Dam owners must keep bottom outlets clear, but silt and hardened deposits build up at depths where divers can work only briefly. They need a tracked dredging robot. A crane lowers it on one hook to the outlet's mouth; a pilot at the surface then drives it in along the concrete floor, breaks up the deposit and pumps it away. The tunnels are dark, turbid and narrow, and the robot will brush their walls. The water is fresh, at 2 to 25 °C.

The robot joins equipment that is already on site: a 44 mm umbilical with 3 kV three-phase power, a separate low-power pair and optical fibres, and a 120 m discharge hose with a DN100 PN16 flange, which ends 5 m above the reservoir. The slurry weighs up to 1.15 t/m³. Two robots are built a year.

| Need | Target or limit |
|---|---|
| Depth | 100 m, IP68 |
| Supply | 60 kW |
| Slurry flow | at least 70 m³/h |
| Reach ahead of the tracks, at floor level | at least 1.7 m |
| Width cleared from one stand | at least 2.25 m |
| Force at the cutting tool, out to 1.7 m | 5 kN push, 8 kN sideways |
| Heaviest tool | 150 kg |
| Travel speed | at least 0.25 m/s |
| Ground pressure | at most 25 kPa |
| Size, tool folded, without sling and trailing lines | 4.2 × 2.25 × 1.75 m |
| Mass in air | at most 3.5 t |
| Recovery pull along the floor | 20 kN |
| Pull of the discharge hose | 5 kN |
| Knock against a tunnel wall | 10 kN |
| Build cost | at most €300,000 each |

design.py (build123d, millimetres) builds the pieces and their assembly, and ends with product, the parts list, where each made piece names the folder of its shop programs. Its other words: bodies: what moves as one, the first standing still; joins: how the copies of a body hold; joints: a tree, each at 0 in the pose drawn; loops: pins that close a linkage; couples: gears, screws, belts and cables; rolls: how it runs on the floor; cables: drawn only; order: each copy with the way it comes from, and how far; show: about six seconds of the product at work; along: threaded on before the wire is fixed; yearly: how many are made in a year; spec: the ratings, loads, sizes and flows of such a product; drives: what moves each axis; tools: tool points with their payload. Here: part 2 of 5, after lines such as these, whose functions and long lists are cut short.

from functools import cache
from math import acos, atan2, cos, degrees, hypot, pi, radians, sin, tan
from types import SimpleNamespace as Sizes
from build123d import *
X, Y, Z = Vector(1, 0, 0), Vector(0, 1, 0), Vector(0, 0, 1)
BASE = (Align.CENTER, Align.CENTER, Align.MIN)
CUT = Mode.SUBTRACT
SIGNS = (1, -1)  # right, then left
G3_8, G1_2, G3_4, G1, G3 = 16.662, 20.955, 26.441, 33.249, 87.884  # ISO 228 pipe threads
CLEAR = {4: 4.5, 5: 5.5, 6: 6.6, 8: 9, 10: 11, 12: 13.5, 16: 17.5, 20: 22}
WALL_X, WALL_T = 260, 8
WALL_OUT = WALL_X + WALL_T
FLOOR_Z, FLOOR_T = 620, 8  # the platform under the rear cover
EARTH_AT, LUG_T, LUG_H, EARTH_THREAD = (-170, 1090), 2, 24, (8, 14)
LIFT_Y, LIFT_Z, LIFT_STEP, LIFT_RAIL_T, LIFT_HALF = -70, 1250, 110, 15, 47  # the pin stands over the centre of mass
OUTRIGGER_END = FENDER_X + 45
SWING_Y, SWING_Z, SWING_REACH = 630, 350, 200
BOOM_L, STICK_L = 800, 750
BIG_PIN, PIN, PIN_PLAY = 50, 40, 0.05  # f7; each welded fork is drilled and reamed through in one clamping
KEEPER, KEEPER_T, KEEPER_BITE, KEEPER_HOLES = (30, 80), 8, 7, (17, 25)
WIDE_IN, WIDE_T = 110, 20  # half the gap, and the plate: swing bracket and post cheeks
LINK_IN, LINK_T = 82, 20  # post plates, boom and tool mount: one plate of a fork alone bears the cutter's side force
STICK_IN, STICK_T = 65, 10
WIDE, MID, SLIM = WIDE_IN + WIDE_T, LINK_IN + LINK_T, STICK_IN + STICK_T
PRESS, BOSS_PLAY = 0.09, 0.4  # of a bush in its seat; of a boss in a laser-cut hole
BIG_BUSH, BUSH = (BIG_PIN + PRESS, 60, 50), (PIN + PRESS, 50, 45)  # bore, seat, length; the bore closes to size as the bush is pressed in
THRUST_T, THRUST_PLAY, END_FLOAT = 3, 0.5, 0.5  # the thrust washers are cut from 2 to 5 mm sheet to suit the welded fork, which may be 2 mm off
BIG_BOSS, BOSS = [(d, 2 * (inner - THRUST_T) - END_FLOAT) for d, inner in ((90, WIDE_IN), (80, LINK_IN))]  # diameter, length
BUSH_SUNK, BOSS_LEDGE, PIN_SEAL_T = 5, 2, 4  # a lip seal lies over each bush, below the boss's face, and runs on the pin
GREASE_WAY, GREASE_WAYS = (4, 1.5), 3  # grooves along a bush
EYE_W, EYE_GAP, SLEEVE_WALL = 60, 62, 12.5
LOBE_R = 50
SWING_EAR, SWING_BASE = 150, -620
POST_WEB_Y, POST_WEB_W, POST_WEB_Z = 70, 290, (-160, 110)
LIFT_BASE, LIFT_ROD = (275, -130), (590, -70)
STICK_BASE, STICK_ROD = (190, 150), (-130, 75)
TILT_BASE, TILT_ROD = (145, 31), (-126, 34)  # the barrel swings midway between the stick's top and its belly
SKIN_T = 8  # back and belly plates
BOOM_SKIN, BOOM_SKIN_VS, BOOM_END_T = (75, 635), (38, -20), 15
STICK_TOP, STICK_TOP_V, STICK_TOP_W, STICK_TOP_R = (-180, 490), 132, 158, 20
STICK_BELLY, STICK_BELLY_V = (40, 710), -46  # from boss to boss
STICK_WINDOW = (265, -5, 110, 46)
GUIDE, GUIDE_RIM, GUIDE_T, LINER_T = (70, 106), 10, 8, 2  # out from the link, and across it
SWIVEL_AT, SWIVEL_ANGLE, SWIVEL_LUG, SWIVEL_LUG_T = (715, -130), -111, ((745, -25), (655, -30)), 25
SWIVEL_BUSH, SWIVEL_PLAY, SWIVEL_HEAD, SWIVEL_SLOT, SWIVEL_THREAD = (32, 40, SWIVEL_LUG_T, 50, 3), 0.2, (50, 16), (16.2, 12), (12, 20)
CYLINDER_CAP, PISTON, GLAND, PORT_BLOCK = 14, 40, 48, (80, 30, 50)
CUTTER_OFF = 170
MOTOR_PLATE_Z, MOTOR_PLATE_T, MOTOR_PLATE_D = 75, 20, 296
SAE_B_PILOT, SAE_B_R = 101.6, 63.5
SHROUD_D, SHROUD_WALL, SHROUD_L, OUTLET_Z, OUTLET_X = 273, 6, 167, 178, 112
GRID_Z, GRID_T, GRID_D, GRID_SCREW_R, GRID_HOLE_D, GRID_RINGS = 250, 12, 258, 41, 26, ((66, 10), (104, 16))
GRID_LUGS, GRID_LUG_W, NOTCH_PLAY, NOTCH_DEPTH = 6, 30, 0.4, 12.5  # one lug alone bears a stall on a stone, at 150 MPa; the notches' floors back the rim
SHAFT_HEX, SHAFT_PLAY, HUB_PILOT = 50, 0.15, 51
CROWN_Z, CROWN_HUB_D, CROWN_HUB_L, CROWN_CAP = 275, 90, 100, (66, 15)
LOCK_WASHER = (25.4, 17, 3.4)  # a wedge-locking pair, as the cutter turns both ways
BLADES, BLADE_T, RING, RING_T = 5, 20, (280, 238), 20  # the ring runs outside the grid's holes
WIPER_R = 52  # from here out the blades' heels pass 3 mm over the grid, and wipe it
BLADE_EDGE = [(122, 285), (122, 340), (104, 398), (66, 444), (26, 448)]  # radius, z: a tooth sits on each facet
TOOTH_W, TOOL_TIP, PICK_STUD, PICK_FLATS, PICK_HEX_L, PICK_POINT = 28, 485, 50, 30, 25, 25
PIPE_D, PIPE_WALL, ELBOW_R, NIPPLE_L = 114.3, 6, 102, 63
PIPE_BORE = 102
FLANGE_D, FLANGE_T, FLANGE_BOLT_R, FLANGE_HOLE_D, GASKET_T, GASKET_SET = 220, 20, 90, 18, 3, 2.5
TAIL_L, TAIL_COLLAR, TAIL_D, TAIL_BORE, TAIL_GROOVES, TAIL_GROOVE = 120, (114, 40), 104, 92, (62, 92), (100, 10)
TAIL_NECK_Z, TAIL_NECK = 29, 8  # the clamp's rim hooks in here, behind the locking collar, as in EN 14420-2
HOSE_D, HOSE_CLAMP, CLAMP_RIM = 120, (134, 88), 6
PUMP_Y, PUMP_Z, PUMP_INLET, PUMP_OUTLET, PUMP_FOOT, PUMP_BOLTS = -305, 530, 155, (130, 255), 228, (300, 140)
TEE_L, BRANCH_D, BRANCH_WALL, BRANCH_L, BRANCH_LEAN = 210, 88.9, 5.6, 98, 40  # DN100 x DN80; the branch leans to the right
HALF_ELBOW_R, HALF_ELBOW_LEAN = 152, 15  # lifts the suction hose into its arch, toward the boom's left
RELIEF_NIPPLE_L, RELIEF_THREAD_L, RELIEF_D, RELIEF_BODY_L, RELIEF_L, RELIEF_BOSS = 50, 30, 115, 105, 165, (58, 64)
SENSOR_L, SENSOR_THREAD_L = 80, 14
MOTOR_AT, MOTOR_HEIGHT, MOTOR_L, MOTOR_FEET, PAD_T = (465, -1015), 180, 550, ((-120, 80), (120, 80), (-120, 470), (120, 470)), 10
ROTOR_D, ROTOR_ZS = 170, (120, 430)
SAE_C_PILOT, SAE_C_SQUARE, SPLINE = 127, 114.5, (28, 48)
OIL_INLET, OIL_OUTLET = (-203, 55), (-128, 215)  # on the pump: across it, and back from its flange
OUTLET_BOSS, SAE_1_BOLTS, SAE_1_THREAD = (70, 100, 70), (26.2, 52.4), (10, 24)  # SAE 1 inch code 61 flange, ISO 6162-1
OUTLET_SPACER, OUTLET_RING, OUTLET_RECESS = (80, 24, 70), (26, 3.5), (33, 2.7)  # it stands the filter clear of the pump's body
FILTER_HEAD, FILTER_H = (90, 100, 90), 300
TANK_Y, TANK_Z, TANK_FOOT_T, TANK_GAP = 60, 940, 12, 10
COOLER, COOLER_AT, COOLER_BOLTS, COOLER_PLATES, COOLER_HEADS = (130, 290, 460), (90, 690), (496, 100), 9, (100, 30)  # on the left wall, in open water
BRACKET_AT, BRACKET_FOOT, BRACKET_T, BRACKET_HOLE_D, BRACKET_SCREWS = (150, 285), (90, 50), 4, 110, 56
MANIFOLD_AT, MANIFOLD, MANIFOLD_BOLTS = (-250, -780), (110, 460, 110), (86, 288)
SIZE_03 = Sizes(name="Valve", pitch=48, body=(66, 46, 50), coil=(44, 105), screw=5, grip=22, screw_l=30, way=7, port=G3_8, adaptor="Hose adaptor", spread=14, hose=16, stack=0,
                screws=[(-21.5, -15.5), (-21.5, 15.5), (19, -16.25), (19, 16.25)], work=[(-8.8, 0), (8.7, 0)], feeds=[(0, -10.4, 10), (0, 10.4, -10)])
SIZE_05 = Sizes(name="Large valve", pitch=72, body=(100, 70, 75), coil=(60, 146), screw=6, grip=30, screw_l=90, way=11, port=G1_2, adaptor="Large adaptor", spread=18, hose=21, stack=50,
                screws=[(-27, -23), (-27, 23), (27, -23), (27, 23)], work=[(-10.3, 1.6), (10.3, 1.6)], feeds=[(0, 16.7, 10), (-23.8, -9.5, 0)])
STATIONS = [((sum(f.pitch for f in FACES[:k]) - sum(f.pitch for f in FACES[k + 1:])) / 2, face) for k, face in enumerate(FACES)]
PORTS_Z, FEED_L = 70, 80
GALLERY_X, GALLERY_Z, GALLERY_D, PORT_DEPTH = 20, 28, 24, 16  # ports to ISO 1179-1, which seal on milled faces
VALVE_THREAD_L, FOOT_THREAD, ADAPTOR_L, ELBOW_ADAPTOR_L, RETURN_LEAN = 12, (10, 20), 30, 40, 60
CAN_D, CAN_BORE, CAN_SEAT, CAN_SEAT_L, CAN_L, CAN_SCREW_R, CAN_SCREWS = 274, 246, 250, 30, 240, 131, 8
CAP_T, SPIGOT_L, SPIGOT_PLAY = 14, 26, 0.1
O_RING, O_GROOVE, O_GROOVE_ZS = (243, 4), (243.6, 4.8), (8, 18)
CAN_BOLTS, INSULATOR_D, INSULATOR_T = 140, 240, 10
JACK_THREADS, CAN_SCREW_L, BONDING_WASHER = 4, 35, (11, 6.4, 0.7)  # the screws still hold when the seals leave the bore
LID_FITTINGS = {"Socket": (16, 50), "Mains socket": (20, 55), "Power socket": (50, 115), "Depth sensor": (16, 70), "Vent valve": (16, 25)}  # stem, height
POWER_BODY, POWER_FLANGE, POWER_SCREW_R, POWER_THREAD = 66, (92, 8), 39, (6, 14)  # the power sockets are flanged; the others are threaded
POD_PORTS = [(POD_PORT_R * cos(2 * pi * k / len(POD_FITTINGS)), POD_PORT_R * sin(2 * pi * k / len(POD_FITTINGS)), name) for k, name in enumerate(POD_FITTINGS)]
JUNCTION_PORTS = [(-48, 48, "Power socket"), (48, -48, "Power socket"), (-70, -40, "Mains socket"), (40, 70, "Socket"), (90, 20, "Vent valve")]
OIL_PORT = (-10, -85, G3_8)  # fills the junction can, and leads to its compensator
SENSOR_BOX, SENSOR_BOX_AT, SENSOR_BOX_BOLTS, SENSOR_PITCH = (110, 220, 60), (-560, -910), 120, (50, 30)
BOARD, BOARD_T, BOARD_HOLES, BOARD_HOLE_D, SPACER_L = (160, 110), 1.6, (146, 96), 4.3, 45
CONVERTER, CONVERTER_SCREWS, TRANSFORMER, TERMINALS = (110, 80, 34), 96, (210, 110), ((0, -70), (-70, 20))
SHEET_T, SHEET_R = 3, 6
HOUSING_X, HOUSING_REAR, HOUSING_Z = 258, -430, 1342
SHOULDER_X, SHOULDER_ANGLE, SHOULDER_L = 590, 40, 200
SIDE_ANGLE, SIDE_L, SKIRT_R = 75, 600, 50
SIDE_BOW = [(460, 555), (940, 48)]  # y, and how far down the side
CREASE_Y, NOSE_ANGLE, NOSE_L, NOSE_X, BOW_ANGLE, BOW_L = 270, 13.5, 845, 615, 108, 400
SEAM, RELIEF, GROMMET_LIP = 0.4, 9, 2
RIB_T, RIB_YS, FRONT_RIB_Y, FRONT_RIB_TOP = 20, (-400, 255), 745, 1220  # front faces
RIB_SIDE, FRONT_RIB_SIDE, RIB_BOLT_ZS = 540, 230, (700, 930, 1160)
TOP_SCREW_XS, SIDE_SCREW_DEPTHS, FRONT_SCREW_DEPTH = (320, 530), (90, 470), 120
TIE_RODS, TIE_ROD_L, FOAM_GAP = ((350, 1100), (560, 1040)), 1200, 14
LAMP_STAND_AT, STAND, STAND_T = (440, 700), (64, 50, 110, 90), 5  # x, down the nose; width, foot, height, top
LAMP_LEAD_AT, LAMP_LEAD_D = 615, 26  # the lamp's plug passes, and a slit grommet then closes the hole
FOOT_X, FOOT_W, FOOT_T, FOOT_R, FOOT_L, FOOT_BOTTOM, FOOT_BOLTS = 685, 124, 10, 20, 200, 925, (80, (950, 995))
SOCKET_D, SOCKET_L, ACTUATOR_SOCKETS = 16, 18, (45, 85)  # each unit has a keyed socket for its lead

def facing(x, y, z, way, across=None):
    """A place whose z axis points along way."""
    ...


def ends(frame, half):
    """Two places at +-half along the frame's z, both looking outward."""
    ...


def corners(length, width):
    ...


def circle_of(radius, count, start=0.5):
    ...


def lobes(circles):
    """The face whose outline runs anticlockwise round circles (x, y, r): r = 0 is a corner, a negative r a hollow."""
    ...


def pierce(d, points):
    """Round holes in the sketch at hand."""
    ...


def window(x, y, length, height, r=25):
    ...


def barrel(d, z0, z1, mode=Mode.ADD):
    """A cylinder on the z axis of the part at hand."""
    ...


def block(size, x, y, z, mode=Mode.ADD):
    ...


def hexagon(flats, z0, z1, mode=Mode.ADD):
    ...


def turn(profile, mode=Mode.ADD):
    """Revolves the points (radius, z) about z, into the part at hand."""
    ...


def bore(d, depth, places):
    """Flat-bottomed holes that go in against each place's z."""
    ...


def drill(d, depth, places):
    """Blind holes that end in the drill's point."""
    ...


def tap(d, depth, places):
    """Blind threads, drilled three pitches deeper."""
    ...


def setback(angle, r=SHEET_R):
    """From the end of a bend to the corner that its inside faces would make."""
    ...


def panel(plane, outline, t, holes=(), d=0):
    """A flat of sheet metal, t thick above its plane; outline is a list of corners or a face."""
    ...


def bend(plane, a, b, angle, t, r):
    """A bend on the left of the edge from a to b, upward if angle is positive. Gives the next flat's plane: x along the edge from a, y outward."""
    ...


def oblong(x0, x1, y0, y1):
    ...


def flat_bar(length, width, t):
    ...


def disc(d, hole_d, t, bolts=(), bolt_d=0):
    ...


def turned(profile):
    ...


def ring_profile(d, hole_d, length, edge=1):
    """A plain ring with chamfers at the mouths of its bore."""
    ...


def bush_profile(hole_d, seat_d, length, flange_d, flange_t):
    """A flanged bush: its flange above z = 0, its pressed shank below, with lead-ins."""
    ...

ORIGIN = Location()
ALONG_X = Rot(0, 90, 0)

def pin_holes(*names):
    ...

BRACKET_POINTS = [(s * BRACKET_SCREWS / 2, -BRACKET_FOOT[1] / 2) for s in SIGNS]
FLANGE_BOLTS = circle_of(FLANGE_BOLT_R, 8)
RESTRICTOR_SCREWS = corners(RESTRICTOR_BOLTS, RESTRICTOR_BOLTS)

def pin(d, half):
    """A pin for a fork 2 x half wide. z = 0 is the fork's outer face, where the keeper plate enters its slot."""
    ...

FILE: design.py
def make_main_pin():
    return pin(BIG_PIN, WIDE)


def make_lift_pin():
    return pin(BIG_PIN, MID)


def make_link_pin():
    return pin(PIN, MID)


def make_short_pin():
    return pin(PIN, SLIM)


def make_sling_pin():
    return pin(PIN, LIFT_HALF)


def make_keeper():
    with BuildPart() as keeper:
        with BuildSketch():
            RectangleRounded(*KEEPER, 3, align=(Align.MIN, Align.CENTER))
            pierce(CLEAR[8], [(KEEPER_HOLES[0], s * KEEPER_HOLES[1]) for s in SIGNS])
        extrude(amount=KEEPER_T)
    return keeper.part


def sleeve_profile(inner, d=PIN, stock=0):
    """A sleeve carries a pin from the fork's plate up to the cylinder's eye."""
    return ring_profile(d + 2 * SLEEVE_WALL, d - 2 * stock, inner - EYE_GAP / 2, 1 + stock)


def make_long_sleeve():
    return turned(sleeve_profile(WIDE_IN, BIG_PIN))


def make_lift_sleeve():
    return turned(sleeve_profile(LINK_IN, BIG_PIN))


def make_link_sleeve():
    return turned(sleeve_profile(LINK_IN))


def make_short_sleeve():
    return turned(sleeve_profile(STICK_IN))


def boss_profile(boss, bush, stock=0):
    """A seat at each end takes a bush, which stops on the ledge, and the seal over it."""
    (d, length), seat, depth = boss, bush[1] / 2, BUSH_SUNK + bush[2]
    mouth = [(seat + 0.5, 0), (seat - stock, 0.5 + stock), (seat - stock, depth), (seat - BOSS_LEDGE, depth)]
    return [(d / 2, 0), (d / 2, length), *[(r, length - z) for r, z in mouth], *reversed(mouth)]


def greased_boss(boss, bush):
    """With an M8 thread for a grease nipple, into the room between its two bushes."""
    d, length = boss
    with BuildPart() as piece:
        turn(boss_profile(boss, bush))
        bore(8, d / 2, [facing(d / 2, 0, length / 2, X)])
    return piece.part


def make_main_boss():
    return greased_boss(BIG_BOSS, BIG_BUSH)


def make_stick_boss():
    return greased_boss(BOSS, BUSH)


def make_main_washer():
    return disc(BIG_BOSS[0], BIG_PIN + THRUST_PLAY, THRUST_T)


def make_stick_washer():
    return disc(BOSS[0], PIN + THRUST_PLAY, THRUST_T)


def pin_seal(d, seat_d):
    """A steel-cased wiper below z = 0. Its lip leans outward, so that silt stays out and old grease gets out; drawn as it lies on the pin"""
    lip, r = (d - PIN_PLAY) / 2, seat_d / 2
    return turned([(r, 0), (r - 1, 0), (r - 1, -2), (lip + 2, -2), (lip + 0.8, 0), (lip, 0), (lip, -0.6), (lip + 1.5, -PIN_SEAL_T), (r, -PIN_SEAL_T)])


def make_grease_nipple():
    with BuildPart() as nipple:
        barrel(8, -8, 0)
        hexagon(10, 0, 4)
        turn([(0, 4), (2.5, 4), (2.5, 7), (3.25, 8.5), (2, 11), (0, 11)])
    return nipple.part


def plain_bush_profile(hole_d, seat_d, length):
    """Below z = 0, with lead-ins."""
    h, r = hole_d / 2, (seat_d + PRESS) / 2
    return [(h + 0.5, -length), (r - 0.5, -length), (r, 1.5 - length), (r, 0), (h + 0.5, 0), (h, -0.5), (h, 0.5 - length)]


def greased_bush(hole_d, seat_d, length):
    """Grooves lead the grease along the pin and out under the seal's lip, so that it flushes the joint."""
    width, reach = GREASE_WAY[0], round(hole_d / 2) + GREASE_WAY[1]
    with BuildPart() as bush:
        turn(plain_bush_profile(hole_d, seat_d, length))
        with PolarLocations(0, GREASE_WAYS):
            block((reach, width, length), reach / 2, 0, -length, CUT)
    return bush.part


def make_main_bush():
    return greased_bush(*BIG_BUSH)


def make_stick_bush():
    return greased_bush(*BUSH)


def make_post_plate():
    with BuildPart() as plate:
        with BuildSketch():
            add(lobes([(SWING_EAR, 0, LOBE_R), (WIDE, POST_WEB_Y, 0), (-WIDE, POST_WEB_Y, 0), (-SWING_EAR, 0, LOBE_R), (0, 0, 62)]))
            Circle((BIG_BOSS[0] + BOSS_PLAY) / 2, mode=CUT)
            pin_holes("right swing rod", "left swing rod")
        extrude(amount=LINK_T)
    return plate.part


def make_post_web():
    return flat_bar(POST_WEB_W, POST_WEB_Z[1] - POST_WEB_Z[0], WIDE_T)


def make_post_cheek():
    root = POST_WEB_Y + WIDE_T
    with BuildPart() as cheek:
        with BuildSketch():
            add(lobes([(root, POST_WEB_Z[0] + 10, 0), (*LIFT_BASE, LOBE_R), (SWING_REACH, 0, 62), (root, POST_WEB_Z[1] - 10, 0)]))
            pin_holes("foot", "lift base")
        extrude(amount=WIDE_T)
    return cheek.part


def make_boom_side():
    """Its foot is waisted: below for the lift cylinder's sleeves, above for the post's web."""
    with BuildPart() as side:
        with BuildSketch():
            add(lobes([(0, 0, 60), (120, -142, -100), (330, -242, -200), (*LIFT_ROD, LOBE_R), (BOOM_L, 0, 56), (400, 176, -120), (*STICK_BASE, LOBE_R), (20, 178, -85)]))
            Circle((BIG_BOSS[0] + BOSS_PLAY) / 2, mode=CUT)
            pin_holes("elbow", "lift rod", "stick base")
        extrude(amount=LINK_T)
    return side.part


def make_boom_skin():
    return flat_bar(BOOM_SKIN[1] - BOOM_SKIN[0], 2 * LINK_IN, SKIN_T)


def make_boom_end():
    """Closes the box at the fork's root, so that it keeps its shape when the cutter twists it; the hole lets the air out."""
    with BuildPart() as end:
        with BuildSketch():
            Rectangle(BOOM_SKIN_VS[0] - BOOM_SKIN_VS[1] - SKIN_T, 2 * LINK_IN)
            Circle(8.5, mode=CUT)
        extrude(amount=BOOM_END_T)
    return end.part


def make_stick_side():
    with BuildPart() as side:
        with BuildSketch():
            add(lobes([(STICK_TOP[0], STICK_TOP_V, 0), (*STICK_ROD, LOBE_R), (0, 0, 60), (STICK_L, 0, 55), (600, 85, -50), (STICK_TOP[1], STICK_TOP_V, 0)]))
            pierce(BOSS[0] + BOSS_PLAY, [(0, 0), (STICK_L, 0)])
            pin_holes("stick rod", "tilt base")
            window(*STICK_WINDOW, 20)  # for the tilt cylinder's hoses
        extrude(amount=STICK_T)
    return side.part


def make_stick_top():
    """It overhangs the sides all round, which leaves room for the weld."""
    with BuildPart() as top:
        with BuildSketch():
            RectangleRounded(STICK_TOP[1] - STICK_TOP[0] + STICK_TOP_R, STICK_TOP_W, STICK_TOP_R)
        extrude(amount=SKIN_T)
    return top.part


def make_stick_belly():
    return flat_bar(STICK_BELLY[1] - STICK_BELLY[0], 2 * STICK_IN, SKIN_T)


GUIDE_WINDOW = (GUIDE[0] - 2 * GUIDE_RIM, GUIDE[1] - 2 * GUIDE_RIM)


def make_hose_guide():
    with BuildPart() as guide:
        with BuildSketch():
            out, half = GUIDE[0], GUIDE[1] / 2
            add(lobes([(0, -half, 0), (out - 20, 20 - half, 20), (out - 20, half - 20, 20), (0, half, 0)]))
            window(out / 2, 0, *GUIDE_WINDOW, 8)
        extrude(amount=GUIDE_T)
    return guide.part


def make_guide_liner():
    """Keeps hoses and sensor leads off the guide's cut edges."""
    with BuildPart() as liner:
        with BuildSketch(Plane.XY.offset(-LINER_T)):
            with Locations((GUIDE[0] / 2, 0)):
                RectangleRounded(*[size + 2 * GROMMET_LIP for size in GUIDE_WINDOW], 8 + GROMMET_LIP)
            window(GUIDE[0] / 2, 0, *[size - 2 * LINER_T for size in GUIDE_WINDOW], 8 - LINER_T)
        extrude(amount=GUIDE_T + 2 * LINER_T)
        add(make_hose_guide(), mode=CUT)
    return liner.part


def make_swivel_lug():
    with BuildPart() as lug:
        with BuildSketch():
            add(lobes([(*SWIVEL_AT, SWIVEL_BUSH[1]), *[(*corner, 10) for corner in SWIVEL_LUG]]))
            pierce(SWIVEL_BUSH[1], [SWIVEL_AT])
        extrude(amount=SWIVEL_LUG_T)
    return lug.part


def make_swivel_bush():
    return turned(bush_profile(*SWIVEL_BUSH))


SWIVEL_END, SWIVEL_TOP = -SWIVEL_LUG_T - END_FLOAT, SWIVEL_BUSH[4] + SWIVEL_HEAD[1]
_journal = (SWIVEL_BUSH[0] - SWIVEL_PLAY) / 2
SWIVEL_PROFILE = [(0, SWIVEL_END), (_journal - 1, SWIVEL_END), (_journal, SWIVEL_END + 1), (_journal, SWIVEL_BUSH[4]), (SWIVEL_HEAD[0] / 2, SWIVEL_BUSH[4]),
                  (SWIVEL_HEAD[0] / 2, SWIVEL_TOP - 3), (SWIVEL_HEAD[0] / 2 - 3, SWIVEL_TOP), (0, SWIVEL_TOP)]


def make_swivel_stub():
    """z = 0 is the lug's outer face; the ring is welded into the slot in its head."""
    width, depth = SWIVEL_SLOT
    with BuildPart() as stub:
        turn(SWIVEL_PROFILE)
        block((width, 2 * SWIVEL_HEAD[0], depth), 0, 0, SWIVEL_TOP - depth, CUT)
        tap(*SWIVEL_THREAD, [facing(0, 0, SWIVEL_END, -Z)])
    return stub.part


def cylinder_barrel(bore, rod, tube, closed, stroke, eye, neck, pin):
    """Along x from its base eye, with the load-holding valve on its +y side."""
    floor = neck + CYLINDER_CAP
    gland = floor + stroke + PISTON
    with BuildPart() as body:
        barrel(2 * eye, -EYE_W / 2, EYE_W / 2)
        block((neck, 1.4 * eye, EYE_W - 10), neck / 2, 0, 5 - EYE_W / 2)
        block((PORT_BLOCK[0], PORT_BLOCK[1] + 10, PORT_BLOCK[2]), floor + PORT_BLOCK[0] / 2, (tube + PORT_BLOCK[1] - 10) / 2, -PORT_BLOCK[2] / 2)
        with Locations(ALONG_X):
            barrel(tube, neck, gland + GLAND)
            with Locations((0, tube / 2 + 5)):
                barrel(12, floor + PORT_BLOCK[0], gland)  # pipe to the rod side
            barrel(bore, floor, gland, CUT)
            barrel(rod + 0.1, gland, gland + GLAND, CUT)
        barrel(pin, -EYE_W / 2, EYE_W / 2, CUT)
    return body.part


def cylinder_rod(bore, rod, tube, closed, stroke, eye, neck, pin):
    """Along -x from its eye to its piston."""
    back = neck + CYLINDER_CAP - closed
    with BuildPart() as ram:
        barrel(2 * eye, -EYE_W / 2, EYE_W / 2)
        with Locations(ALONG_X):
            barrel(rod, back, 0)
            barrel(bore - 0.1, back, back + PISTON)
        barrel(pin, -EYE_W / 2, EYE_W / 2, CUT)
    return ram.part


# ======== Cutter head ========


def make_tool_cheek():
    with BuildPart() as cheek:
        with BuildSketch():
            add(lobes([(0, 0, 54), (MOTOR_PLATE_Z, CUTTER_OFF - 100, 0), (MOTOR_PLATE_Z, CUTTER_OFF + 100, 0), (20, CUTTER_OFF + 50, 40), (*TILT_ROD, LOBE_R)]))
            pin_holes("wrist", "tilt rod")
        extrude(amount=LINK_T)
    return cheek.part


CUTTER_MOTOR_BOLTS, GRID_SCREWS = circle_of(SAE_B_R, 4), circle_of(GRID_SCREW_R, 4, 0)


def make_motor_plate():
    return disc(MOTOR_PLATE_D, SAE_B_PILOT + BOSS_PLAY, MOTOR_PLATE_T, CUTTER_MOTOR_BOLTS, CLEAR[12])  # SAE B, four bolts


SHROUD_Z = MOTOR_PLATE_Z + MOTOR_PLATE_T
OUTLET_D = PIPE_D + BOSS_PLAY


def make_shroud():
    with BuildPart() as shroud:
        barrel(SHROUD_D, 0, SHROUD_L)
        barrel(SHROUD_D - 2 * SHROUD_WALL, 0, SHROUD_L, CUT)
        bore(OUTLET_D, SHROUD_D / 2, [facing(SHROUD_D / 2, 0, OUTLET_Z - SHROUD_Z, X)])
        with PolarLocations(SHROUD_D / 2, GRID_LUGS, 180 / GRID_LUGS):
            block((4 * SHROUD_WALL, GRID_LUG_W + NOTCH_PLAY, NOTCH_DEPTH), 0, 0, SHROUD_L - NOTCH_DEPTH, CUT)
    return shroud.part


def make_inlet_grid():
    """Its lugs lie in the shroud's notches and take the torque; the screws only hold it down."""
    with BuildPart() as grid:
        with BuildSketch():
            with PolarLocations(GRID_D / 2, GRID_LUGS, 180 / GRID_LUGS):
                Rectangle(4 * SHROUD_WALL, GRID_LUG_W)
            Circle(GRID_D / 2)
            Circle(SHROUD_D / 2, mode=Mode.INTERSECT)
            Circle(31, mode=CUT)
            pierce(CLEAR[8], GRID_SCREWS)
            for radius, count in GRID_RINGS:
                pierce(GRID_HOLE_D, circle_of(radius, count))
        extrude(amount=GRID_T)
    return grid.part


CUTTER_FLANGE_HOLES = [Pos(x, y, MOTOR_PLATE_Z) for x, y in CUTTER_MOTOR_BOLTS]
CUTTER_NOSE_HOLES = [Pos(x, y, GRID_Z) for x, y in GRID_SCREWS]
SHAFT_END = CROWN_Z + CROWN_HUB_L - 3


def make_cutter_motor():
    """Orbital motor on its taper roller housing."""
    with BuildPart() as motor:
        turn([(0, -360), (40, -360), (46, -330), (66, -325), (72, -315), (72, -200), (62, -190), (62, -150), (75, -140), (75, -110), (60, -95), (60, MOTOR_PLATE_Z),
              (SAE_B_PILOT / 2, MOTOR_PLATE_Z), (SAE_B_PILOT / 2, SHROUD_Z), (50, SHROUD_Z + 2), (50, GRID_Z), (0, GRID_Z)])
        block((135, 135, 25), 0, 0, MOTOR_PLATE_Z - 25)
        block((60, 80, 130), -70, 0, -305)  # ports, cross-port relief, case drain and pressure transducer
        barrel(60, 0, GRID_Z, CUT)
        bore(12, 25, CUTTER_FLANGE_HOLES)
        bore(8, 18, CUTTER_NOSE_HOLES)
    return motor.part


def make_cutter_shaft():
    with BuildPart() as shaft:
        barrel(59.9, 0.1, CROWN_Z)
        hexagon(SHAFT_HEX - SHAFT_PLAY, CROWN_Z, SHAFT_END)
        bore(16, 40, [Pos(0, 0, SHAFT_END)])
    return shaft.part


CROWN_HUB_PROFILE = ring_profile(CROWN_HUB_D, HUB_PILOT, CROWN_HUB_L)


def make_crown_hub():
    with BuildPart() as hub:
        turn(CROWN_HUB_PROFILE)
        hexagon(SHAFT_HEX, 0, CROWN_HUB_L, CUT)
    return hub.part


def make_crown_blade():
    """Its nose reaches in over the cap, as far as a socket on the pilot pick allows."""
    hub, seat, (nose, top), shoulder = CROWN_HUB_D / 2, BLADE_EDGE[0][1], BLADE_EDGE[-1], CROWN_Z + CROWN_HUB_L + CROWN_CAP[1] + 8
    heel, in_ring = seat - RING_T, RING[1] / 2 - 1
    with BuildPart() as blade:
        with BuildSketch():
            Polygon((hub, seat), (WIPER_R, CROWN_Z), (WIPER_R, heel), (in_ring, heel), (in_ring, seat), *BLADE_EDGE, (nose, top - 25), (hub, shoulder), align=None)
        extrude(amount=BLADE_T)
    return blade.part


def make_crown_ring():
    return disc(*RING, RING_T)


def make_crown_cap():
    return disc(CROWN_CAP[0], CLEAR[16], CROWN_CAP[1])


def make_lock_washer():
    return disc(*LOCK_WASHER)


def make_tooth():
    """A weld-on chisel tooth: it stands on y = 0 and its bevelled carbide edge leads toward +x."""
    with BuildPart() as tooth:
        with BuildSketch():
            Polygon((-BLADE_T / 2, 0), (BLADE_T / 2, 0), (26, 24), (25, 25), (-4, 17), align=None)
        extrude(amount=TOOTH_W / 2, both=True)
    return tooth.part


def make_pilot_pick():
    """Breaks the core ahead of the nose teeth; its stud holds the crown on. Its hexagon lies just behind the point, so that a deep socket takes all of it."""
    tip, r = TOOL_TIP - CROWN_Z - CROWN_HUB_L - CROWN_CAP[1] - LOCK_WASHER[2], PICK_FLATS / 2 - 0.5
    with BuildPart() as pick:
        barrel(16, -PICK_STUD, 0)
        turn([(0, 0), (r, 0), (r, tip - PICK_POINT), (7, tip - 8), (1, tip), (0, tip)])
        hexagon(PICK_FLATS, tip - PICK_POINT - PICK_HEX_L, tip - PICK_POINT)
    return pick.part


# ======== Slurry line ========

INLET = facing(0, PUMP_INLET, 0, Y, X)
OUTLET = Pos(PUMP_OUTLET[0], 0, PUMP_OUTLET[1])
PUMP_FLANGE_HOLES = [mouth * Pos(*p) for mouth in (INLET, OUTLET) for p in FLANGE_BOLTS]
PUMP_FOOT_HOLES = [facing(x, y, -PUMP_FOOT, -Z) for x, y in corners(*PUMP_BOLTS)]
PUMP_AXIS = facing(0, 0, 0, Y, X)
PUMP_END = -470


def make_pump_casing():
    """Volute, bolted suction cover, bearing housing and piston motor; the shaft lies along y."""
    with BuildPart() as casing:
        with Locations(PUMP_AXIS * Pos(15, 0)):
            barrel(420, -65, 65)
        fillet(casing.edges().filter_by(GeomType.CIRCLE), 45)
        with Locations(PUMP_AXIS):
            barrel(290, 0, 82)
            barrel(135, 0, PUMP_INLET)
            barrel(170, -250, 0)
            barrel(140, PUMP_END, 0)
            with Locations(*circle_of(128, 8)):
                barrel(22, 82, 92)
        with Locations(INLET, OUTLET):
            barrel(FLANGE_D, -26, 0)
        with Locations(OUTLET):
            barrel(128, -PUMP_OUTLET[1], 0)
        block((PUMP_BOLTS[0] + 50, PUMP_BOLTS[1] + 50, 26), 0, 0, -PUMP_FOOT)
        block((200, 80, 70), 0, 0, -PUMP_FOOT)
        with Locations(PUMP_AXIS):
            with Locations((12, 0)):
                barrel(372, -40, 40, CUT)
            barrel(PIPE_BORE, 0, PUMP_INLET, CUT)
            barrel(50, -400, 0, CUT)
        bore(PIPE_BORE, PUMP_OUTLET[1], [OUTLET])
        bore(16, 26, PUMP_FLANGE_HOLES + PUMP_FOOT_HOLES)
    return casing.part


def make_impeller():
    """Four backswept vanes on a disc, with the shaft; z points to the inlet."""
    with BuildPart() as impeller:
        barrel(49.9, -399.9, -10)
        barrel(336, -39, -25)
        with BuildSketch(Plane.XY.offset(-25)):
            with PolarLocations(0, 4):
                SlotArc(Edge.make_three_point_arc((55, 0), (85, 75), (40, 154)), 14)
        extrude(amount=63)
    return impeller.part


def make_pipe_flange():
    return disc(FLANGE_D, PIPE_BORE, FLANGE_T, FLANGE_BOLTS, FLANGE_HOLE_D)  # DN100 PN16


def make_gasket():
    return disc(FLANGE_D, PIPE_BORE, GASKET_T, FLANGE_BOLTS, FLANGE_HOLE_D)


def make_nipple():
    return disc(PIPE_D, PIPE_D - 2 * PIPE_WALL, NIPPLE_L)


def bend_end(r, angle):
    return Pos(r, 0) * Rot(0, angle, 0) * Pos(-r, 0)


def pipe_bend(r, angle):
    with BuildPart() as elbow:
        with BuildSketch():
            Circle(PIPE_D / 2)
            Circle(PIPE_D / 2 - PIPE_WALL, mode=CUT)
        revolve(axis=Axis((r, 0, 0), Y), revolution_arc=angle)
    return elbow.part


BENDS = {"Elbow": (ELBOW_R, 90), "Half elbow": (HALF_ELBOW_R, 45)}
BRANCH, BRANCH_BORE = facing(BRANCH_L, 0, TEE_L / 2, X, Z), BRANCH_D - 2 * BRANCH_WALL


def make_tee():
    with BuildPart() as tee:
        barrel(PIPE_D, 0, TEE_L)
        with Locations(BRANCH):
            barrel(BRANCH_D, -BRANCH_L, 0)
        bore(BRANCH_BORE, BRANCH_L, [BRANCH])
        barrel(PIPE_D - 2 * PIPE_WALL, 0, TEE_L, CUT)
    return tee.part


def make_relief_nipple():
    with BuildPart() as nipple:
        barrel(BRANCH_D, 0, RELIEF_NIPPLE_L - RELIEF_THREAD_L)
        barrel(G3, 0, RELIEF_NIPPLE_L)
        barrel(BRANCH_BORE, 0, RELIEF_NIPPLE_L, CUT)
    return nipple.part


RELIEF_MOUTH, GAUGE_PORT = facing(0, 0, 0, -Z), facing(RELIEF_BOSS[1], 0, RELIEF_BOSS[0], X)


def make_relief_valve():
    """Lets clear water in through its strainer when the grid is blinded."""
    with BuildPart() as relief:
        hexagon(100, 0, RELIEF_THREAD_L)
        turn([(0, RELIEF_THREAD_L), (RELIEF_D / 2, RELIEF_THREAD_L), (RELIEF_D / 2, RELIEF_BODY_L - 10), (45, RELIEF_BODY_L), (40, RELIEF_L), (0, RELIEF_L)])
        with Locations(GAUGE_PORT):
            barrel(36, -20, 0)
        barrel(BRANCH_BORE, 0, RELIEF_BODY_L - 25, CUT)
        bore(G3, RELIEF_THREAD_L, [RELIEF_MOUTH])
        bore(G1_2, RELIEF_BOSS[1], [GAUGE_PORT])
    return relief.part


def make_suction_sensor():
    with BuildPart() as sensor:
        barrel(G1_2, -SENSOR_THREAD_L, 0)
        hexagon(27, 0, 12)
        barrel(25, 12, SENSOR_L)
        barrel(SOCKET_D, SENSOR_L, SENSOR_L + SOCKET_L)
    return sensor.part


TAIL_PROFILE = [(TAIL_BORE / 2, 0), (TAIL_COLLAR[0] / 2, 0), (TAIL_COLLAR[0] / 2, TAIL_COLLAR[1]), (TAIL_D / 2, TAIL_COLLAR[1]),
                (TAIL_D / 2, TAIL_L - 6), (TAIL_D / 2 - 2, TAIL_L), (TAIL_BORE / 2, TAIL_L)]


def groove(d, width, z, outside):
    turn(oblong(d / 2, outside, z - width / 2, z + width / 2), CUT)


def make_hose_tail():
    with BuildPart() as tail:
        turn(TAIL_PROFILE)
        for z in TAIL_GROOVES:
            groove(*TAIL_GROOVE, z, TAIL_D)
        groove(TAIL_D, TAIL_NECK, TAIL_NECK_Z, TAIL_D)
    return tail.part


def make_hose_clamp():
    """One shell of a bolted safety clamp, EN 14420-3: its rim lies behind the tail's collar."""
    d, length = HOSE_CLAMP
    with BuildPart() as shell:
        barrel(d, 0, length)
        block((d + 26, 26, length - 20), 0, 0, 10)
        barrel(TAIL_D, 0, length, CUT)
        barrel(HOSE_D, CLAMP_RIM, length, CUT)
        block((2 * d, d, length), 0, 0.5 - d / 2, 0, CUT)
    return shell.part


# ======== Hydraulics ========

MOTOR_FOOT_HOLES = [facing(x, y, -MOTOR_HEIGHT, -Z) for x, y in MOTOR_FEET]
MOTOR_FACE_HOLES = [facing(x, 0, z, -Y) for x, z in corners(SAE_C_SQUARE, SAE_C_SQUARE)]
MOTOR_GLAND = (-60, 120, 195)
MOTOR_EARTH = Pos(0, MOTOR_GLAND[1], 220)

def make_power_motor():
    """The oil-filled motor; its SAE C face is at y = 0."""
    with BuildPart() as motor:
        with Locations(PUMP_AXIS):
            barrel(300, 0, MOTOR_L)
            for z in (10, MOTOR_L - 40):
                barrel(330, z, z + 30)
            barrel(SAE_C_PILOT, 0, 14, CUT)
            barrel(60, 0, MOTOR_L - 30, CUT)
            barrel(ROTOR_D + 2, ROTOR_ZS[0] - 5, ROTOR_ZS[1] + 5, CUT)
        for y in {y for _, y in MOTOR_FEET}:
            block((300, 70, 90), 0, y, -MOTOR_HEIGHT)
        block((110, 120, 75), 0, MOTOR_GLAND[1], 145)  # terminal box
        bore(16, 30, MOTOR_FOOT_HOLES)
        bore(12, 26, MOTOR_FACE_HOLES)
        bore(*EARTH_THREAD, [MOTOR_EARTH])
    return motor.part


def make_motor_shaft():
    with BuildPart() as shaft:
        barrel(59.9, 15, MOTOR_L - 30.1)
        barrel(ROTOR_D, *ROTOR_ZS)
        hexagon(SPLINE[0] + 0.1, 15, SPLINE[1] + 4, CUT)
    return shaft.part


OIL_PUMP_FLANGE, OIL_PUMP_L, OIL_PUMP_BODY = 20, 250, (88, 170)
PISTON_BLOCK_D, PISTON_BLOCK_ZS = 76, (80, 180)
OUTLET_FACE, SAE_1_POINTS = facing(-OUTLET_BOSS[0] / 2, *OIL_OUTLET, -X, Z), corners(*SAE_1_BOLTS)
OUTLET_HOLES = [OUTLET_FACE * Pos(*p) for p in SAE_1_POINTS]


def make_oil_pump_shaft():
    with BuildPart() as shaft:
        barrel(39.9, -12, OIL_PUMP_L - 30.1)
        barrel(PISTON_BLOCK_D, *PISTON_BLOCK_ZS)
        hexagon(SPLINE[0], -SPLINE[1], 0)
    return shaft.part


def make_oil_pump():
    with BuildPart() as pump:
        with BuildSketch():
            RectangleRounded(146, 146, 16)
            pierce(CLEAR[12], corners(SAE_C_SQUARE, SAE_C_SQUARE))
        extrude(amount=OIL_PUMP_FLANGE)
        with BuildSketch():
            RectangleRounded(*OIL_PUMP_BODY, 30)
            RectangleRounded(*OIL_PUMP_BODY, 30, rotation=90)
        extrude(amount=OIL_PUMP_L)
        barrel(SAE_C_PILOT - 0.05, -12, 0)
        block((50, 60, 120), 0, 105, 100)  # pressure compensator, torque limiter and relief valve
        block(OUTLET_BOSS, 0, OIL_OUTLET[0] + 10, OIL_OUTLET[1] - OUTLET_BOSS[2] / 2)
        with Locations(facing(0, 0, OIL_INLET[1], -X)):
            barrel(66, 0, -OIL_INLET[0] + 33)  # flanged inlet elbow, DN50
        with Locations((OIL_INLET[0], 0)):
            barrel(62, OIL_INLET[1] - 45, OIL_INLET[1])
        barrel(40, -12, OIL_PUMP_L - 30, CUT)
        barrel(PISTON_BLOCK_D + 2, PISTON_BLOCK_ZS[0] - 0.1, PISTON_BLOCK_ZS[1] + 0.1, CUT)
        bore(OUTLET_SPACER[1], OUTLET_BOSS[0] / 2, [OUTLET_FACE])
        bore(*SAE_1_THREAD, OUTLET_HOLES)
    return pump.part


def make_motor_pad():
    """Keeps the motor's aluminium feet off the steel."""
    with BuildPart() as pad:
        with BuildSketch():
            RectangleRounded(300, 70, 6)
            pierce(CLEAR[16], [(x, 0) for x, _ in MOTOR_FEET[:2]])
        extrude(amount=PAD_T)
    return pad.part


_recess = [(OUTLET_RECESS[0] / 2, 0), (OUTLET_RECESS[0] / 2, OUTLET_RECESS[1]), (OUTLET_SPACER[1] / 2, OUTLET_RECESS[1])]
OUTLET_SPACER_PROFILE = [(OUTLET_SPACER[0] / 2, 0), (OUTLET_SPACER[0] / 2, OUTLET_SPACER[2]), *[(r, OUTLET_SPACER[2] - z) for r, z in _recess], *reversed(_recess)]


def make_outlet_spacer():
    """The pressure way from pump to filter, with an O-ring in each face; the filter's four screws pass through it into the pump."""
    length = OUTLET_SPACER[2]
    with BuildPart() as spacer:
        turn(OUTLET_SPACER_PROFILE)
        bore(CLEAR[SAE_1_THREAD[0]], length, [Pos(*p, length) for p in SAE_1_POINTS])
    return spacer.part


FILTER_INLET = facing(FILTER_HEAD[0] / 2, 0, 0, X, Y)


def make_filter():
    """Its head is about the origin: in by the flange at +x, out at +y. The bowl unscrews upward."""
    low, high = -FILTER_HEAD[2] / 2, FILTER_HEAD[2] / 2
    with BuildPart() as unit:
        Box(*FILTER_HEAD)
        turn([(0, high), (42, high), (42, low + FILTER_H - 40), (30, low + FILTER_H - 20), (0, low + FILTER_H - 20)])
        hexagon(30, low + FILTER_H - 20, low + FILTER_H)
        bore(OUTLET_SPACER[1], 25, [FILTER_INLET])
        bore(CLEAR[SAE_1_THREAD[0]], FILTER_HEAD[0], [FILTER_INLET * Pos(*p) for p in SAE_1_POINTS])
    return unit.part


def tank_holes(bolts, wide):
    return [facing(TANK_FOOT_T - TANK_GAP - wide / 2, y, z, X) for z, y in corners(*bolts)]


def tank(size):
    """A can with a spring-loaded rolling diaphragm; its feet are on its -x side."""
    off = size.d / 2 + TANK_GAP
    with BuildPart() as can:
        barrel(size.d - 14, -size.length / 2, size.length / 2)
        with Locations(*ends(ORIGIN, size.length / 2)):
            barrel(size.d, -25, 0)
        for s in SIGNS:
            block((40, 60, 40), 20 - off, 0, s * size.bolts[0] / 2 - 20)
            block((TANK_FOOT_T, size.bolts[1] + 26, 40), TANK_FOOT_T / 2 - off, 0, s * size.bolts[0] / 2 - 20)
        bore(CLEAR[8], TANK_FOOT_T, tank_holes(size.bolts, size.d))
    return can.part


def make_cooler():
    """Hollow plates between two headers, with the water free to rise between them; both ports are in the header at -z."""
    (wide, high, length), plate = COOLER, 8
    with BuildPart() as cooler:
        block((wide, high, COOLER_HEADS[0]), 0, 0, -length / 2)
        block((wide, high, COOLER_HEADS[1]), 0, 0, length / 2 - COOLER_HEADS[1])
        with GridLocations((wide - plate - 2) / (COOLER_PLATES - 1), 0, COOLER_PLATES, 1):
            Box(plate, high - 10, length - 10)
        for s in SIGNS:
            block((TANK_FOOT_T, 30, COOLER_BOLTS[0] + 30), (TANK_FOOT_T - wide) / 2 - TANK_GAP, s * COOLER_BOLTS[1] / 2, -COOLER_BOLTS[0] / 2 - 15)
        bore(CLEAR[8], TANK_FOOT_T, tank_holes(COOLER_BOLTS, wide))
    return cooler.part


BRACKET_OFF = WALL_X - BRACKET_AT[0]


def make_hose_bracket():
    (width, foot), t, r = BRACKET_FOOT, BRACKET_T, BRACKET_T
    eye = (width / 2, BRACKET_OFF - t - r)
    with BuildPart() as bracket:
        panel(Plane.XY, oblong(-width / 2, width / 2, -foot, 0), t, BRACKET_POINTS, CLEAR[8])
        leg = bend(Plane.XY, (-width / 2, 0), (width / 2, 0), 90, t, r)
        panel(leg, lobes([(0, 0, 0), (width, 0, 0), (*eye, BRACKET_HOLE_D / 2 + 12)]), t, [eye], BRACKET_HOLE_D)
    return bracket.part


# Each side port as (valve face, x of its hole in that face, place): A lies below B
SIDE_PORTS = [(face, a, facing(MANIFOLD[0] / 2, y + b, PORTS_Z - s * face.spread, X)) for y, face in STATIONS for s, (a, b) in zip(SIGNS, face.work)]
# pressure at the rear, its plug, tank at the front, its plug
GALLERY_MOUTHS = [facing(side * GALLERY_X, end * MANIFOLD[1] / 2, GALLERY_Z, Y * end, X) for side in SIGNS for end in (-side, side)]
GALLERY_PORTS = list(zip((G1, G3_4) * 2, GALLERY_MOUTHS))
# Drillings as (diameter, depth, place): the galleries, the ways down to them from P and T, and the side ways to A and B
CROSS_DRILLINGS = [
    *[(GALLERY_D, MANIFOLD[1] / 2 + 2, mouth) for mouth in GALLERY_MOUTHS],
    *[(face.way, FEED_L, Pos(a, y + b, MANIFOLD[2]) * Rot(0, -lean, 0) * Pos(0, 0, 1)) for y, face in STATIONS for a, b, lean in face.feeds],
    *[(face.way, MANIFOLD[0] / 2 - a + 2, port) for face, a, port in SIDE_PORTS],
]


def make_manifold():
    top = MANIFOLD[2]
    with BuildPart() as manifold:
        Box(*MANIFOLD, align=BASE)
        for face, a, port in SIDE_PORTS:
            drill(face.way, top - port.position.Z, [Pos(a, port.position.Y, top)])
        for d, depth, spot in CROSS_DRILLINGS:
            drill(d, depth, [spot])
        for d, mouth in GALLERY_PORTS:
            tap(d, PORT_DEPTH, [mouth])
        for size in (SIZE_03, SIZE_05):
            tap(size.port, PORT_DEPTH, [port for face, _, port in SIDE_PORTS if face is size])
            tap(size.screw, VALVE_THREAD_L, [Pos(a, y + b, top) for y, face in STATIONS if face is size for a, b in size.screws])
        tap(*FOOT_THREAD, [facing(x, y, 0, -Z) for x, y in corners(*MANIFOLD_BOLTS)])
    return manifold.part


def valve_plug(size):
    return 35 - size.coil[1], 0, size.body[2] + 25


def valve(size):
    """Both coils are wired to one plug"""
    (d, half), high, (x, y, z) = size.coil, size.body[2], valve_plug(size)
    with BuildPart() as unit:
        block(size.body, 0, 0, 0)
        with Locations(Pos(0, 0, high / 2) * ALONG_X):
            barrel(d, -half, half)
        block((30, 28, z - high / 2), x, y, high / 2)
        bore(2 * size.screw, high - size.grip, [Pos(a, b, high) for a, b in size.screws])
        bore(CLEAR[size.screw], size.grip, [Pos(a, b, size.grip) for a, b in size.screws])
    return unit.part


def make_flow_compensator():
    """A sandwich plate under a size 05 valve: it holds the flow that is set, whatever the load."""
    with BuildPart() as plate:
        block((SIZE_05.body[0] + 30, SIZE_05.body[1], SIZE_05.stack), -15, 0, 0)
        bore(CLEAR[SIZE_05.screw], SIZE_05.stack, [Pos(a, b, SIZE_05.stack) for a, b in SIZE_05.screws])
    return plate.part


def adaptor(thread_d, flats, way_d):
    with BuildPart() as fitting:
        barrel(thread_d, -12, ADAPTOR_L)
        hexagon(flats, 0, 12)
        barrel(way_d, -12, ADAPTOR_L, CUT)
    return fitting.part


def make_elbow_adaptor():
    """Its nipple points along x."""
    reach = ELBOW_ADAPTOR_L
    with BuildPart() as fitting:
        barrel(G1, -12, reach)
        barrel(40, 0, 5)
        hexagon(41, 5, 16)
        block((38, 38, 38), 0, 0, reach - 19)
        with Locations(Pos(0, 0, reach) * ALONG_X):
            barrel(34, 0, reach)
            barrel(25, 0, reach, CUT)
        barrel(25, -12, reach + 13, CUT)
    return fitting.part


def make_port_plug():
    with BuildPart() as plug:
        barrel(G3_4, -12, 0)
        barrel(32, 0, 4)
        hexagon(12, -4, 4, CUT)
    return plug.part


# ======== Pod and junction can ========

CAN_SCREW_POINTS = circle_of(CAN_SCREW_R, CAN_SCREWS)
_mouth = [(CAN_SEAT / 2 + 1, 0), (CAN_SEAT / 2, 3), (CAN_SEAT / 2, CAN_SEAT_L), (CAN_BORE / 2, CAN_SEAT_L + 2)]
CAN_PROFILE = [(CAN_D / 2, 0), (CAN_D / 2, CAN_L), *[(r, CAN_L - z) for r, z in _mouth], *reversed(_mouth)]
CAP_PROFILE = [(0, -CAP_T), (CAN_D / 2 - 1, -CAP_T), (CAN_D / 2, 1 - CAP_T), (CAN_D / 2, 0), ((CAN_SEAT - SPIGOT_PLAY) / 2, 0),
               ((CAN_SEAT - SPIGOT_PLAY) / 2, SPIGOT_L - 1), ((CAN_SEAT - SPIGOT_PLAY) / 2 - 1, SPIGOT_L), (0, SPIGOT_L)]
BOARD_POINTS = corners(*BOARD_HOLES)
CONVERTER_POINTS = [(s * CONVERTER_SCREWS / 2, 0) for s in SIGNS]


def make_can_tube():
    with BuildPart() as tube:
        turn(CAN_PROFILE)
        tap(6, CAN_SCREW_L - CAP_T + 2, [end * Pos(*p) for end in ends(Pos(0, 0, CAN_L / 2), CAN_L / 2) for p in CAN_SCREW_POINTS])
    return tube.part


def can_cap():
    """What base and lids share, in the part at hand: a flange, with threads to jack it off the tube, and a spigot with two O-ring grooves."""
    turn(CAP_PROFILE)
    for z in O_GROOVE_ZS:
        groove(*O_GROOVE, z, CAN_D / 2)
    bore(CLEAR[6], CAP_T, [Pos(*p) for p in CAN_SCREW_POINTS])
    bore(6, CAP_T, [Pos(*p) for p in circle_of(CAN_SCREW_R, JACK_THREADS, 0)])


def make_can_base():
    with BuildPart() as base:
        can_cap()
        tap(10, 20, [facing(x, y, -CAP_T, -Z) for x, y in corners(CAN_BOLTS, CAN_BOLTS)])
        tap(4, 10, [Pos(x, y, SPIGOT_L) for x, y in BOARD_POINTS + CONVERTER_POINTS])
        tap(8, 18, [Pos(0, 0, SPIGOT_L)])
    return base.part


def can_lid(ports, flange_screws=()):
    """Built spigot up, as it is turned; it goes on upside down."""
    with BuildPart() as lid:
        can_cap()
        for x, y, d in ports:
            bore(d, CAP_T + SPIGOT_L, [Pos(x, -y, SPIGOT_L)])
        tap(*EARTH_THREAD, [facing(0, 0, -CAP_T, -Z)])
        if flange_screws:
            tap(*POWER_THREAD, [facing(x, -y, -CAP_T, -Z) for x, y in flange_screws])
    return lid.part


def make_pod_lid():
    return can_lid([(x, y, LID_FITTINGS[name][0]) for x, y, name in POD_PORTS])


POWER_POINTS = circle_of(POWER_SCREW_R, 4)
POWER_SCREWS = [(x + a, y + b) for x, y, name in JUNCTION_PORTS if name == "Power socket" for a, b in POWER_POINTS]


def make_junction_lid():
    return can_lid([*[(x, y, LID_FITTINGS[name][0]) for x, y, name in JUNCTION_PORTS], OIL_PORT], POWER_SCREWS)


def make_insulator():
    """Keeps a can's anodised base off the steel."""
    return disc(INSULATOR_D, 0, INSULATOR_T, corners(CAN_BOLTS, CAN_BOLTS), CLEAR[10])


def o_ring(bore_d, cord):
    with BuildPart() as ring:
        Torus((bore_d + cord) / 2, cord / 2)
    return ring.part


def lid_fitting(name):
    """A socket with its locking sleeve, the depth sensor or a vent valve: each screws through a lid onto a face seal."""
    d, height = LID_FITTINGS[name]
    with BuildPart() as fitting:
        barrel(d, -CAP_T - SPIGOT_L - 2, 0)
        hexagon(1.5 * d, 0, 10)
        barrel(1.4 * d, 10, height)
        if name == "Depth sensor":
            barrel(8, height - 10, height, CUT)  # the water's way to the diaphragm
    return fitting.part


def make_power_socket():
    """With its plug mated. A face seal lies under its flange; its insert holds six contacts on a circle of 30, each in a sleeve of its own, round the two fibres."""
    d, height = LID_FITTINGS["Power socket"]
    with BuildPart() as socket:
        barrel(d - 0.2, -CAP_T - SPIGOT_L - 2, 0)
        barrel(POWER_FLANGE[0], 0, POWER_FLANGE[1])
        turn([(0, 0), (POWER_BODY / 2, 0), (POWER_BODY / 2, height - 40), (d / 3, height), (0, height)])
        bore(CLEAR[POWER_THREAD[0]], POWER_FLANGE[1], [Pos(*p, POWER_FLANGE[1]) for p in POWER_POINTS])
    return socket.part


SENSOR_BOX_HOLES = [facing(0, s * SENSOR_BOX_BOLTS / 2, 0, -Z) for s in SIGNS]
SENSOR_POINTS = [(s * SENSOR_PITCH[0] / 2, (k - 3) * SENSOR_PITCH[1]) for s in SIGNS for k in range(7)]


def make_sensor_box():
    """Potted; it gathers twelve sensor leads, each on its own socket and its own fuse, into one cable. One socket is spare, and capped."""
    with BuildPart() as box:
        block(SENSOR_BOX, 0, 0, 0)
        with Locations(*SENSOR_POINTS):
            barrel(SOCKET_D, SENSOR_BOX[2], SENSOR_BOX[2] + SOCKET_L)
        bore(10, 22, SENSOR_BOX_HOLES)
    return box.part


LUG_BARREL = (12, 0, LUG_H)


def make_earth_lug():
    """A ring terminal whose barrel stands upright beside the screw's head."""
    with BuildPart() as lug:
        barrel(16, 0, LUG_T)
        block((LUG_BARREL[0], 8, LUG_T), LUG_BARREL[0] / 2, 0, 0)
        with Locations(LUG_BARREL[:2]):
            barrel(9, 0, LUG_H)
        barrel(8.4, 0, LUG_T, CUT)
    return lug.part


def make_driver_board():
    with BuildPart() as board:
        with BuildSketch():
            Rectangle(*BOARD)
            pierce(BOARD_HOLE_D, BOARD_POINTS)
        extrude(amount=BOARD_T)
    return board.part


def make_controller():
    with BuildPart() as unit:
        add(make_driver_board())
        block((120, 80, 22), 0, 0, BOARD_T)
    return unit.part


def make_spacer():
    with BuildPart() as spacer:
        hexagon(7, 0, SPACER_L)
        barrel(4, -8, 0)
        bore(4, 10, [Pos(0, 0, SPACER_L)])
    return spacer.part


def make_converter():
    with BuildPart() as unit:
        block((CONVERTER[0], CONVERTER[1], 4), 0, 0, 0)
        block((CONVERTER[1], CONVERTER[1], CONVERTER[2]), 0, 0, 0)
        bore(CLEAR[4], 4, [Pos(x, y, 4) for x, y in CONVERTER_POINTS])
    return unit.part


def make_transformer():
    """A potted toroid with its high-voltage terminals on top."""
    with BuildPart() as unit:
        barrel(TRANSFORMER[0], 0, TRANSFORMER[1])
        fillet(unit.edges().filter_by(GeomType.CIRCLE), 20)
        for x, y in TERMINALS:
            block((34, 34, 22), x, y, TRANSFORMER[1] - 2)
        barrel(40, 25, TRANSFORMER[1], CUT)
        barrel(CLEAR[8], 0, 25, CUT)
    return unit.part


RESTRICTOR_FLANGE, RESTRICTOR_L = 14, 230


def make_restrictor():
    """The umbilical's armour pot and bend restrictor."""
    with BuildPart() as pot:
        with BuildSketch():
            RectangleRounded(100, 100, 12)
            pierce(CLEAR[10], RESTRICTOR_SCREWS)
        extrude(amount=RESTRICTOR_FLANGE)
        turn([(0, 0), (40, 0), (40, 100), (27, RESTRICTOR_L), (0, RESTRICTOR_L)])
        barrel(44, 0, RESTRICTOR_L, CUT)
    return pot.part


# ======== Housings ========

SHOULDER_END = (SHOULDER_X + SHOULDER_L * cos(radians(SHOULDER_ANGLE)), HOUSING_Z - SHOULDER_L * sin(radians(SHOULDER_ANGLE)))
SEAM_L = (HOUSING_Z - SHOULDER_END[1]) / sin(radians(NOSE_ANGLE))  # down the nose, to where it meets the side
SEAM_END_Y = CREASE_Y + SEAM_L * cos(radians(NOSE_ANGLE))
NOSE = Pos(0, CREASE_Y, HOUSING_Z) * Rot(-NOSE_ANGLE, 0, 0)
SIDE_NORMAL = Vector(sin(radians(SIDE_ANGLE)), 0, cos(radians(SIDE_ANGLE)))
RIB_MIDDLES = [y - RIB_T / 2 for y in RIB_YS]
SIDE_SCREWS = [*[(y, depth) for y in RIB_MIDDLES for depth in SIDE_SCREW_DEPTHS], (FRONT_RIB_Y - RIB_T / 2, FRONT_SCREW_DEPTH)]
STAND_SCREWS = [(s * 17, -STAND[1] / 2 - 4) for s in SIGNS]


def on_side(depth):
    """(x, z) of the side's inside face, depth below the shoulder."""
    return SHOULDER_END[0] + depth * cos(radians(SIDE_ANGLE)), SHOULDER_END[1] - depth * sin(radians(SIDE_ANGLE))


def make_right_housing():
    """One blank: top, shoulder, side, nose and bow. The seam between nose and shoulder is TIG welded; drawn with its root gap"""
    t, r = SHEET_T, SHEET_R
    s1, s2, s3 = setback(SHOULDER_ANGLE), setback(SIDE_ANGLE - SHOULDER_ANGLE), setback(NOSE_ANGLE)
    edge, front, crease = SHOULDER_X - s1, CREASE_Y - RELIEF, CREASE_Y - s3
    with BuildPart() as housing:
        top = Plane.XY.offset(HOUSING_Z)
        panel(top, [(HOUSING_X, HOUSING_REAR), (edge, HOUSING_REAR), (edge, front), (edge - RELIEF, front), (edge - RELIEF, crease), (HOUSING_X, crease)], t,
              [(x, y) for x in TOP_SCREW_XS for y in RIB_MIDDLES], CLEAR[8])

        shoulder = bend(top, (edge, front), (edge, HOUSING_REAR), -SHOULDER_ANGLE, t, r)
        length, width, run = front - HOUSING_REAR, SHOULDER_L - s1 - s2, (SEAM_END_Y - CREASE_Y) / SHOULDER_L
        start, tip = (front - CREASE_Y - run * (v - SEAM) for v in (s1, SHOULDER_L - s2))
        panel(shoulder, [(start, 0), (length, 0), (length, width), (tip, width)], t)

        side = bend(shoulder, (tip + 2 * RELIEF, width), (length, width), SHOULDER_ANGLE - SIDE_ANGLE, t, r)
        ahead = front - tip - 2 * RELIEF
        flat = lambda y, depth: (ahead - y, depth - s2)
        skirt = lobes([(0, 0, 0), (*flat(HOUSING_REAR, s2), 0), (*flat(HOUSING_REAR + SKIRT_R, SIDE_L - SKIRT_R), SKIRT_R), *[(*flat(*p), 0) for p in SIDE_BOW]])
        panel(side, skirt, t, [flat(*p) for p in SIDE_SCREWS], CLEAR[8])

        nose = bend(top, (HOUSING_X, crease), (edge - RELIEF, crease), -NOSE_ANGLE, t, r)
        flat = lambda x, down: (x - HOUSING_X, down - s3)
        seam = lambda down: flat(SHOULDER_X + (SHOULDER_END[0] - SHOULDER_X) * down / SEAM_L - SEAM, down)
        notch, end = SEAM_L - 2 * RELIEF, NOSE_L - setback(BOW_ANGLE)
        panel(nose, [(0, 0), flat(edge - RELIEF, s3), seam(RELIEF), seam(notch), flat(NOSE_X, notch), flat(NOSE_X, end), flat(HOUSING_X, end)], t,
              [flat(LAMP_STAND_AT[0] + a, LAMP_STAND_AT[1] + b) for a, b in STAND_SCREWS], CLEAR[8])
        bore(LAMP_LEAD_D, t, [NOSE * Pos(LAMP_STAND_AT[0], LAMP_LEAD_AT, t)])

        bow = bend(nose, flat(HOUSING_X, end), flat(NOSE_X, end), -BOW_ANGLE, t, r)
        wide = NOSE_X - HOUSING_X
        panel(bow, [(0, 0), (wide, 0), (wide, BOW_L), (12, BOW_L), (12, 30), (0, 18)], t)
    return housing.part


def make_left_housing():
    with BuildPart() as housing:
        add(mirror(make_right_housing(), Plane.YZ, mode=Mode.PRIVATE))
    return housing.part


RIB_OUTLINE = [(WALL_OUT, FLOOR_Z), (OUTRIGGER_END, FLOOR_Z), on_side(RIB_SIDE), SHOULDER_END, (SHOULDER_X, HOUSING_Z), (WALL_OUT, HOUSING_Z)]
FRONT_RIB_OUTLINE = [(WALL_OUT, FLOOR_Z), (OUTRIGGER_END, FLOOR_Z), on_side(FRONT_RIB_SIDE), on_side(12), (SHOULDER_END[0] - 15, FRONT_RIB_TOP), (WALL_OUT, FRONT_RIB_TOP)]
FOOT_BOLT_POINTS = [(FOOT_X + s * FOOT_BOLTS[0] / 2, z) for s in SIGNS for z in FOOT_BOLTS[1]]


def rib(outline, depths, top_screws=(), foot_bolts=()):
    side = Vector(SIDE_NORMAL.X, SIDE_NORMAL.Z)
    with BuildPart() as plate:
        with BuildSketch() as shape:
            Polygon(*outline, align=None)
            fillet(shape.vertices(), SHEET_R + 2)
            pierce(CLEAR[12], TIE_RODS)
            if foot_bolts:
                pierce(10, foot_bolts)
        extrude(amount=RIB_T)
        tap(10, 25, [facing(WALL_OUT, z, RIB_T / 2, -X) for z in RIB_BOLT_ZS])
        tap(8, 20, [*[facing(x, HOUSING_Z, RIB_T / 2, Y) for x in top_screws], *[facing(*on_side(depth), RIB_T / 2, side) for depth in depths]])
    return plate.part


def make_rib():
    return rib(RIB_OUTLINE, SIDE_SCREW_DEPTHS, TOP_SCREW_XS)


def make_front_rib():
    return rib(FRONT_RIB_OUTLINE, [FRONT_SCREW_DEPTH], foot_bolts=FOOT_BOLT_POINTS)


REAR_FOAM_L, FRONT_FOAM_L = RIB_YS[1] - RIB_T - RIB_YS[0], FRONT_RIB_Y - RIB_T - RIB_YS[1]


def foam(outline, length, bottom):
    with BuildPart() as float_block:
        with BuildSketch():
            Polygon(*outline, align=None)
            offset(amount=-FOAM_GAP, kind=Kind.INTERSECTION)
            Polygon(*oblong(0, 2 * OUTRIGGER_END, 0, bottom), align=None, mode=CUT)
            pierce(16, TIE_RODS)
        extrude(amount=length)
    return float_block.part


def grommet(hole_d, t, way_d):
    """Snaps, tapered lip first, into a hole in a plate that lies from z = 0 to t."""
    r, lip, way = hole_d / 2, hole_d / 2 + GROMMET_LIP, way_d / 2
    return turned([(way, -GROMMET_LIP), (r, -GROMMET_LIP), (lip - 0.5, -0.5), (lip - 0.5, 0), (r, 0), (r, t), (lip, t), (lip, t + GROMMET_LIP), (way, t + GROMMET_LIP)])
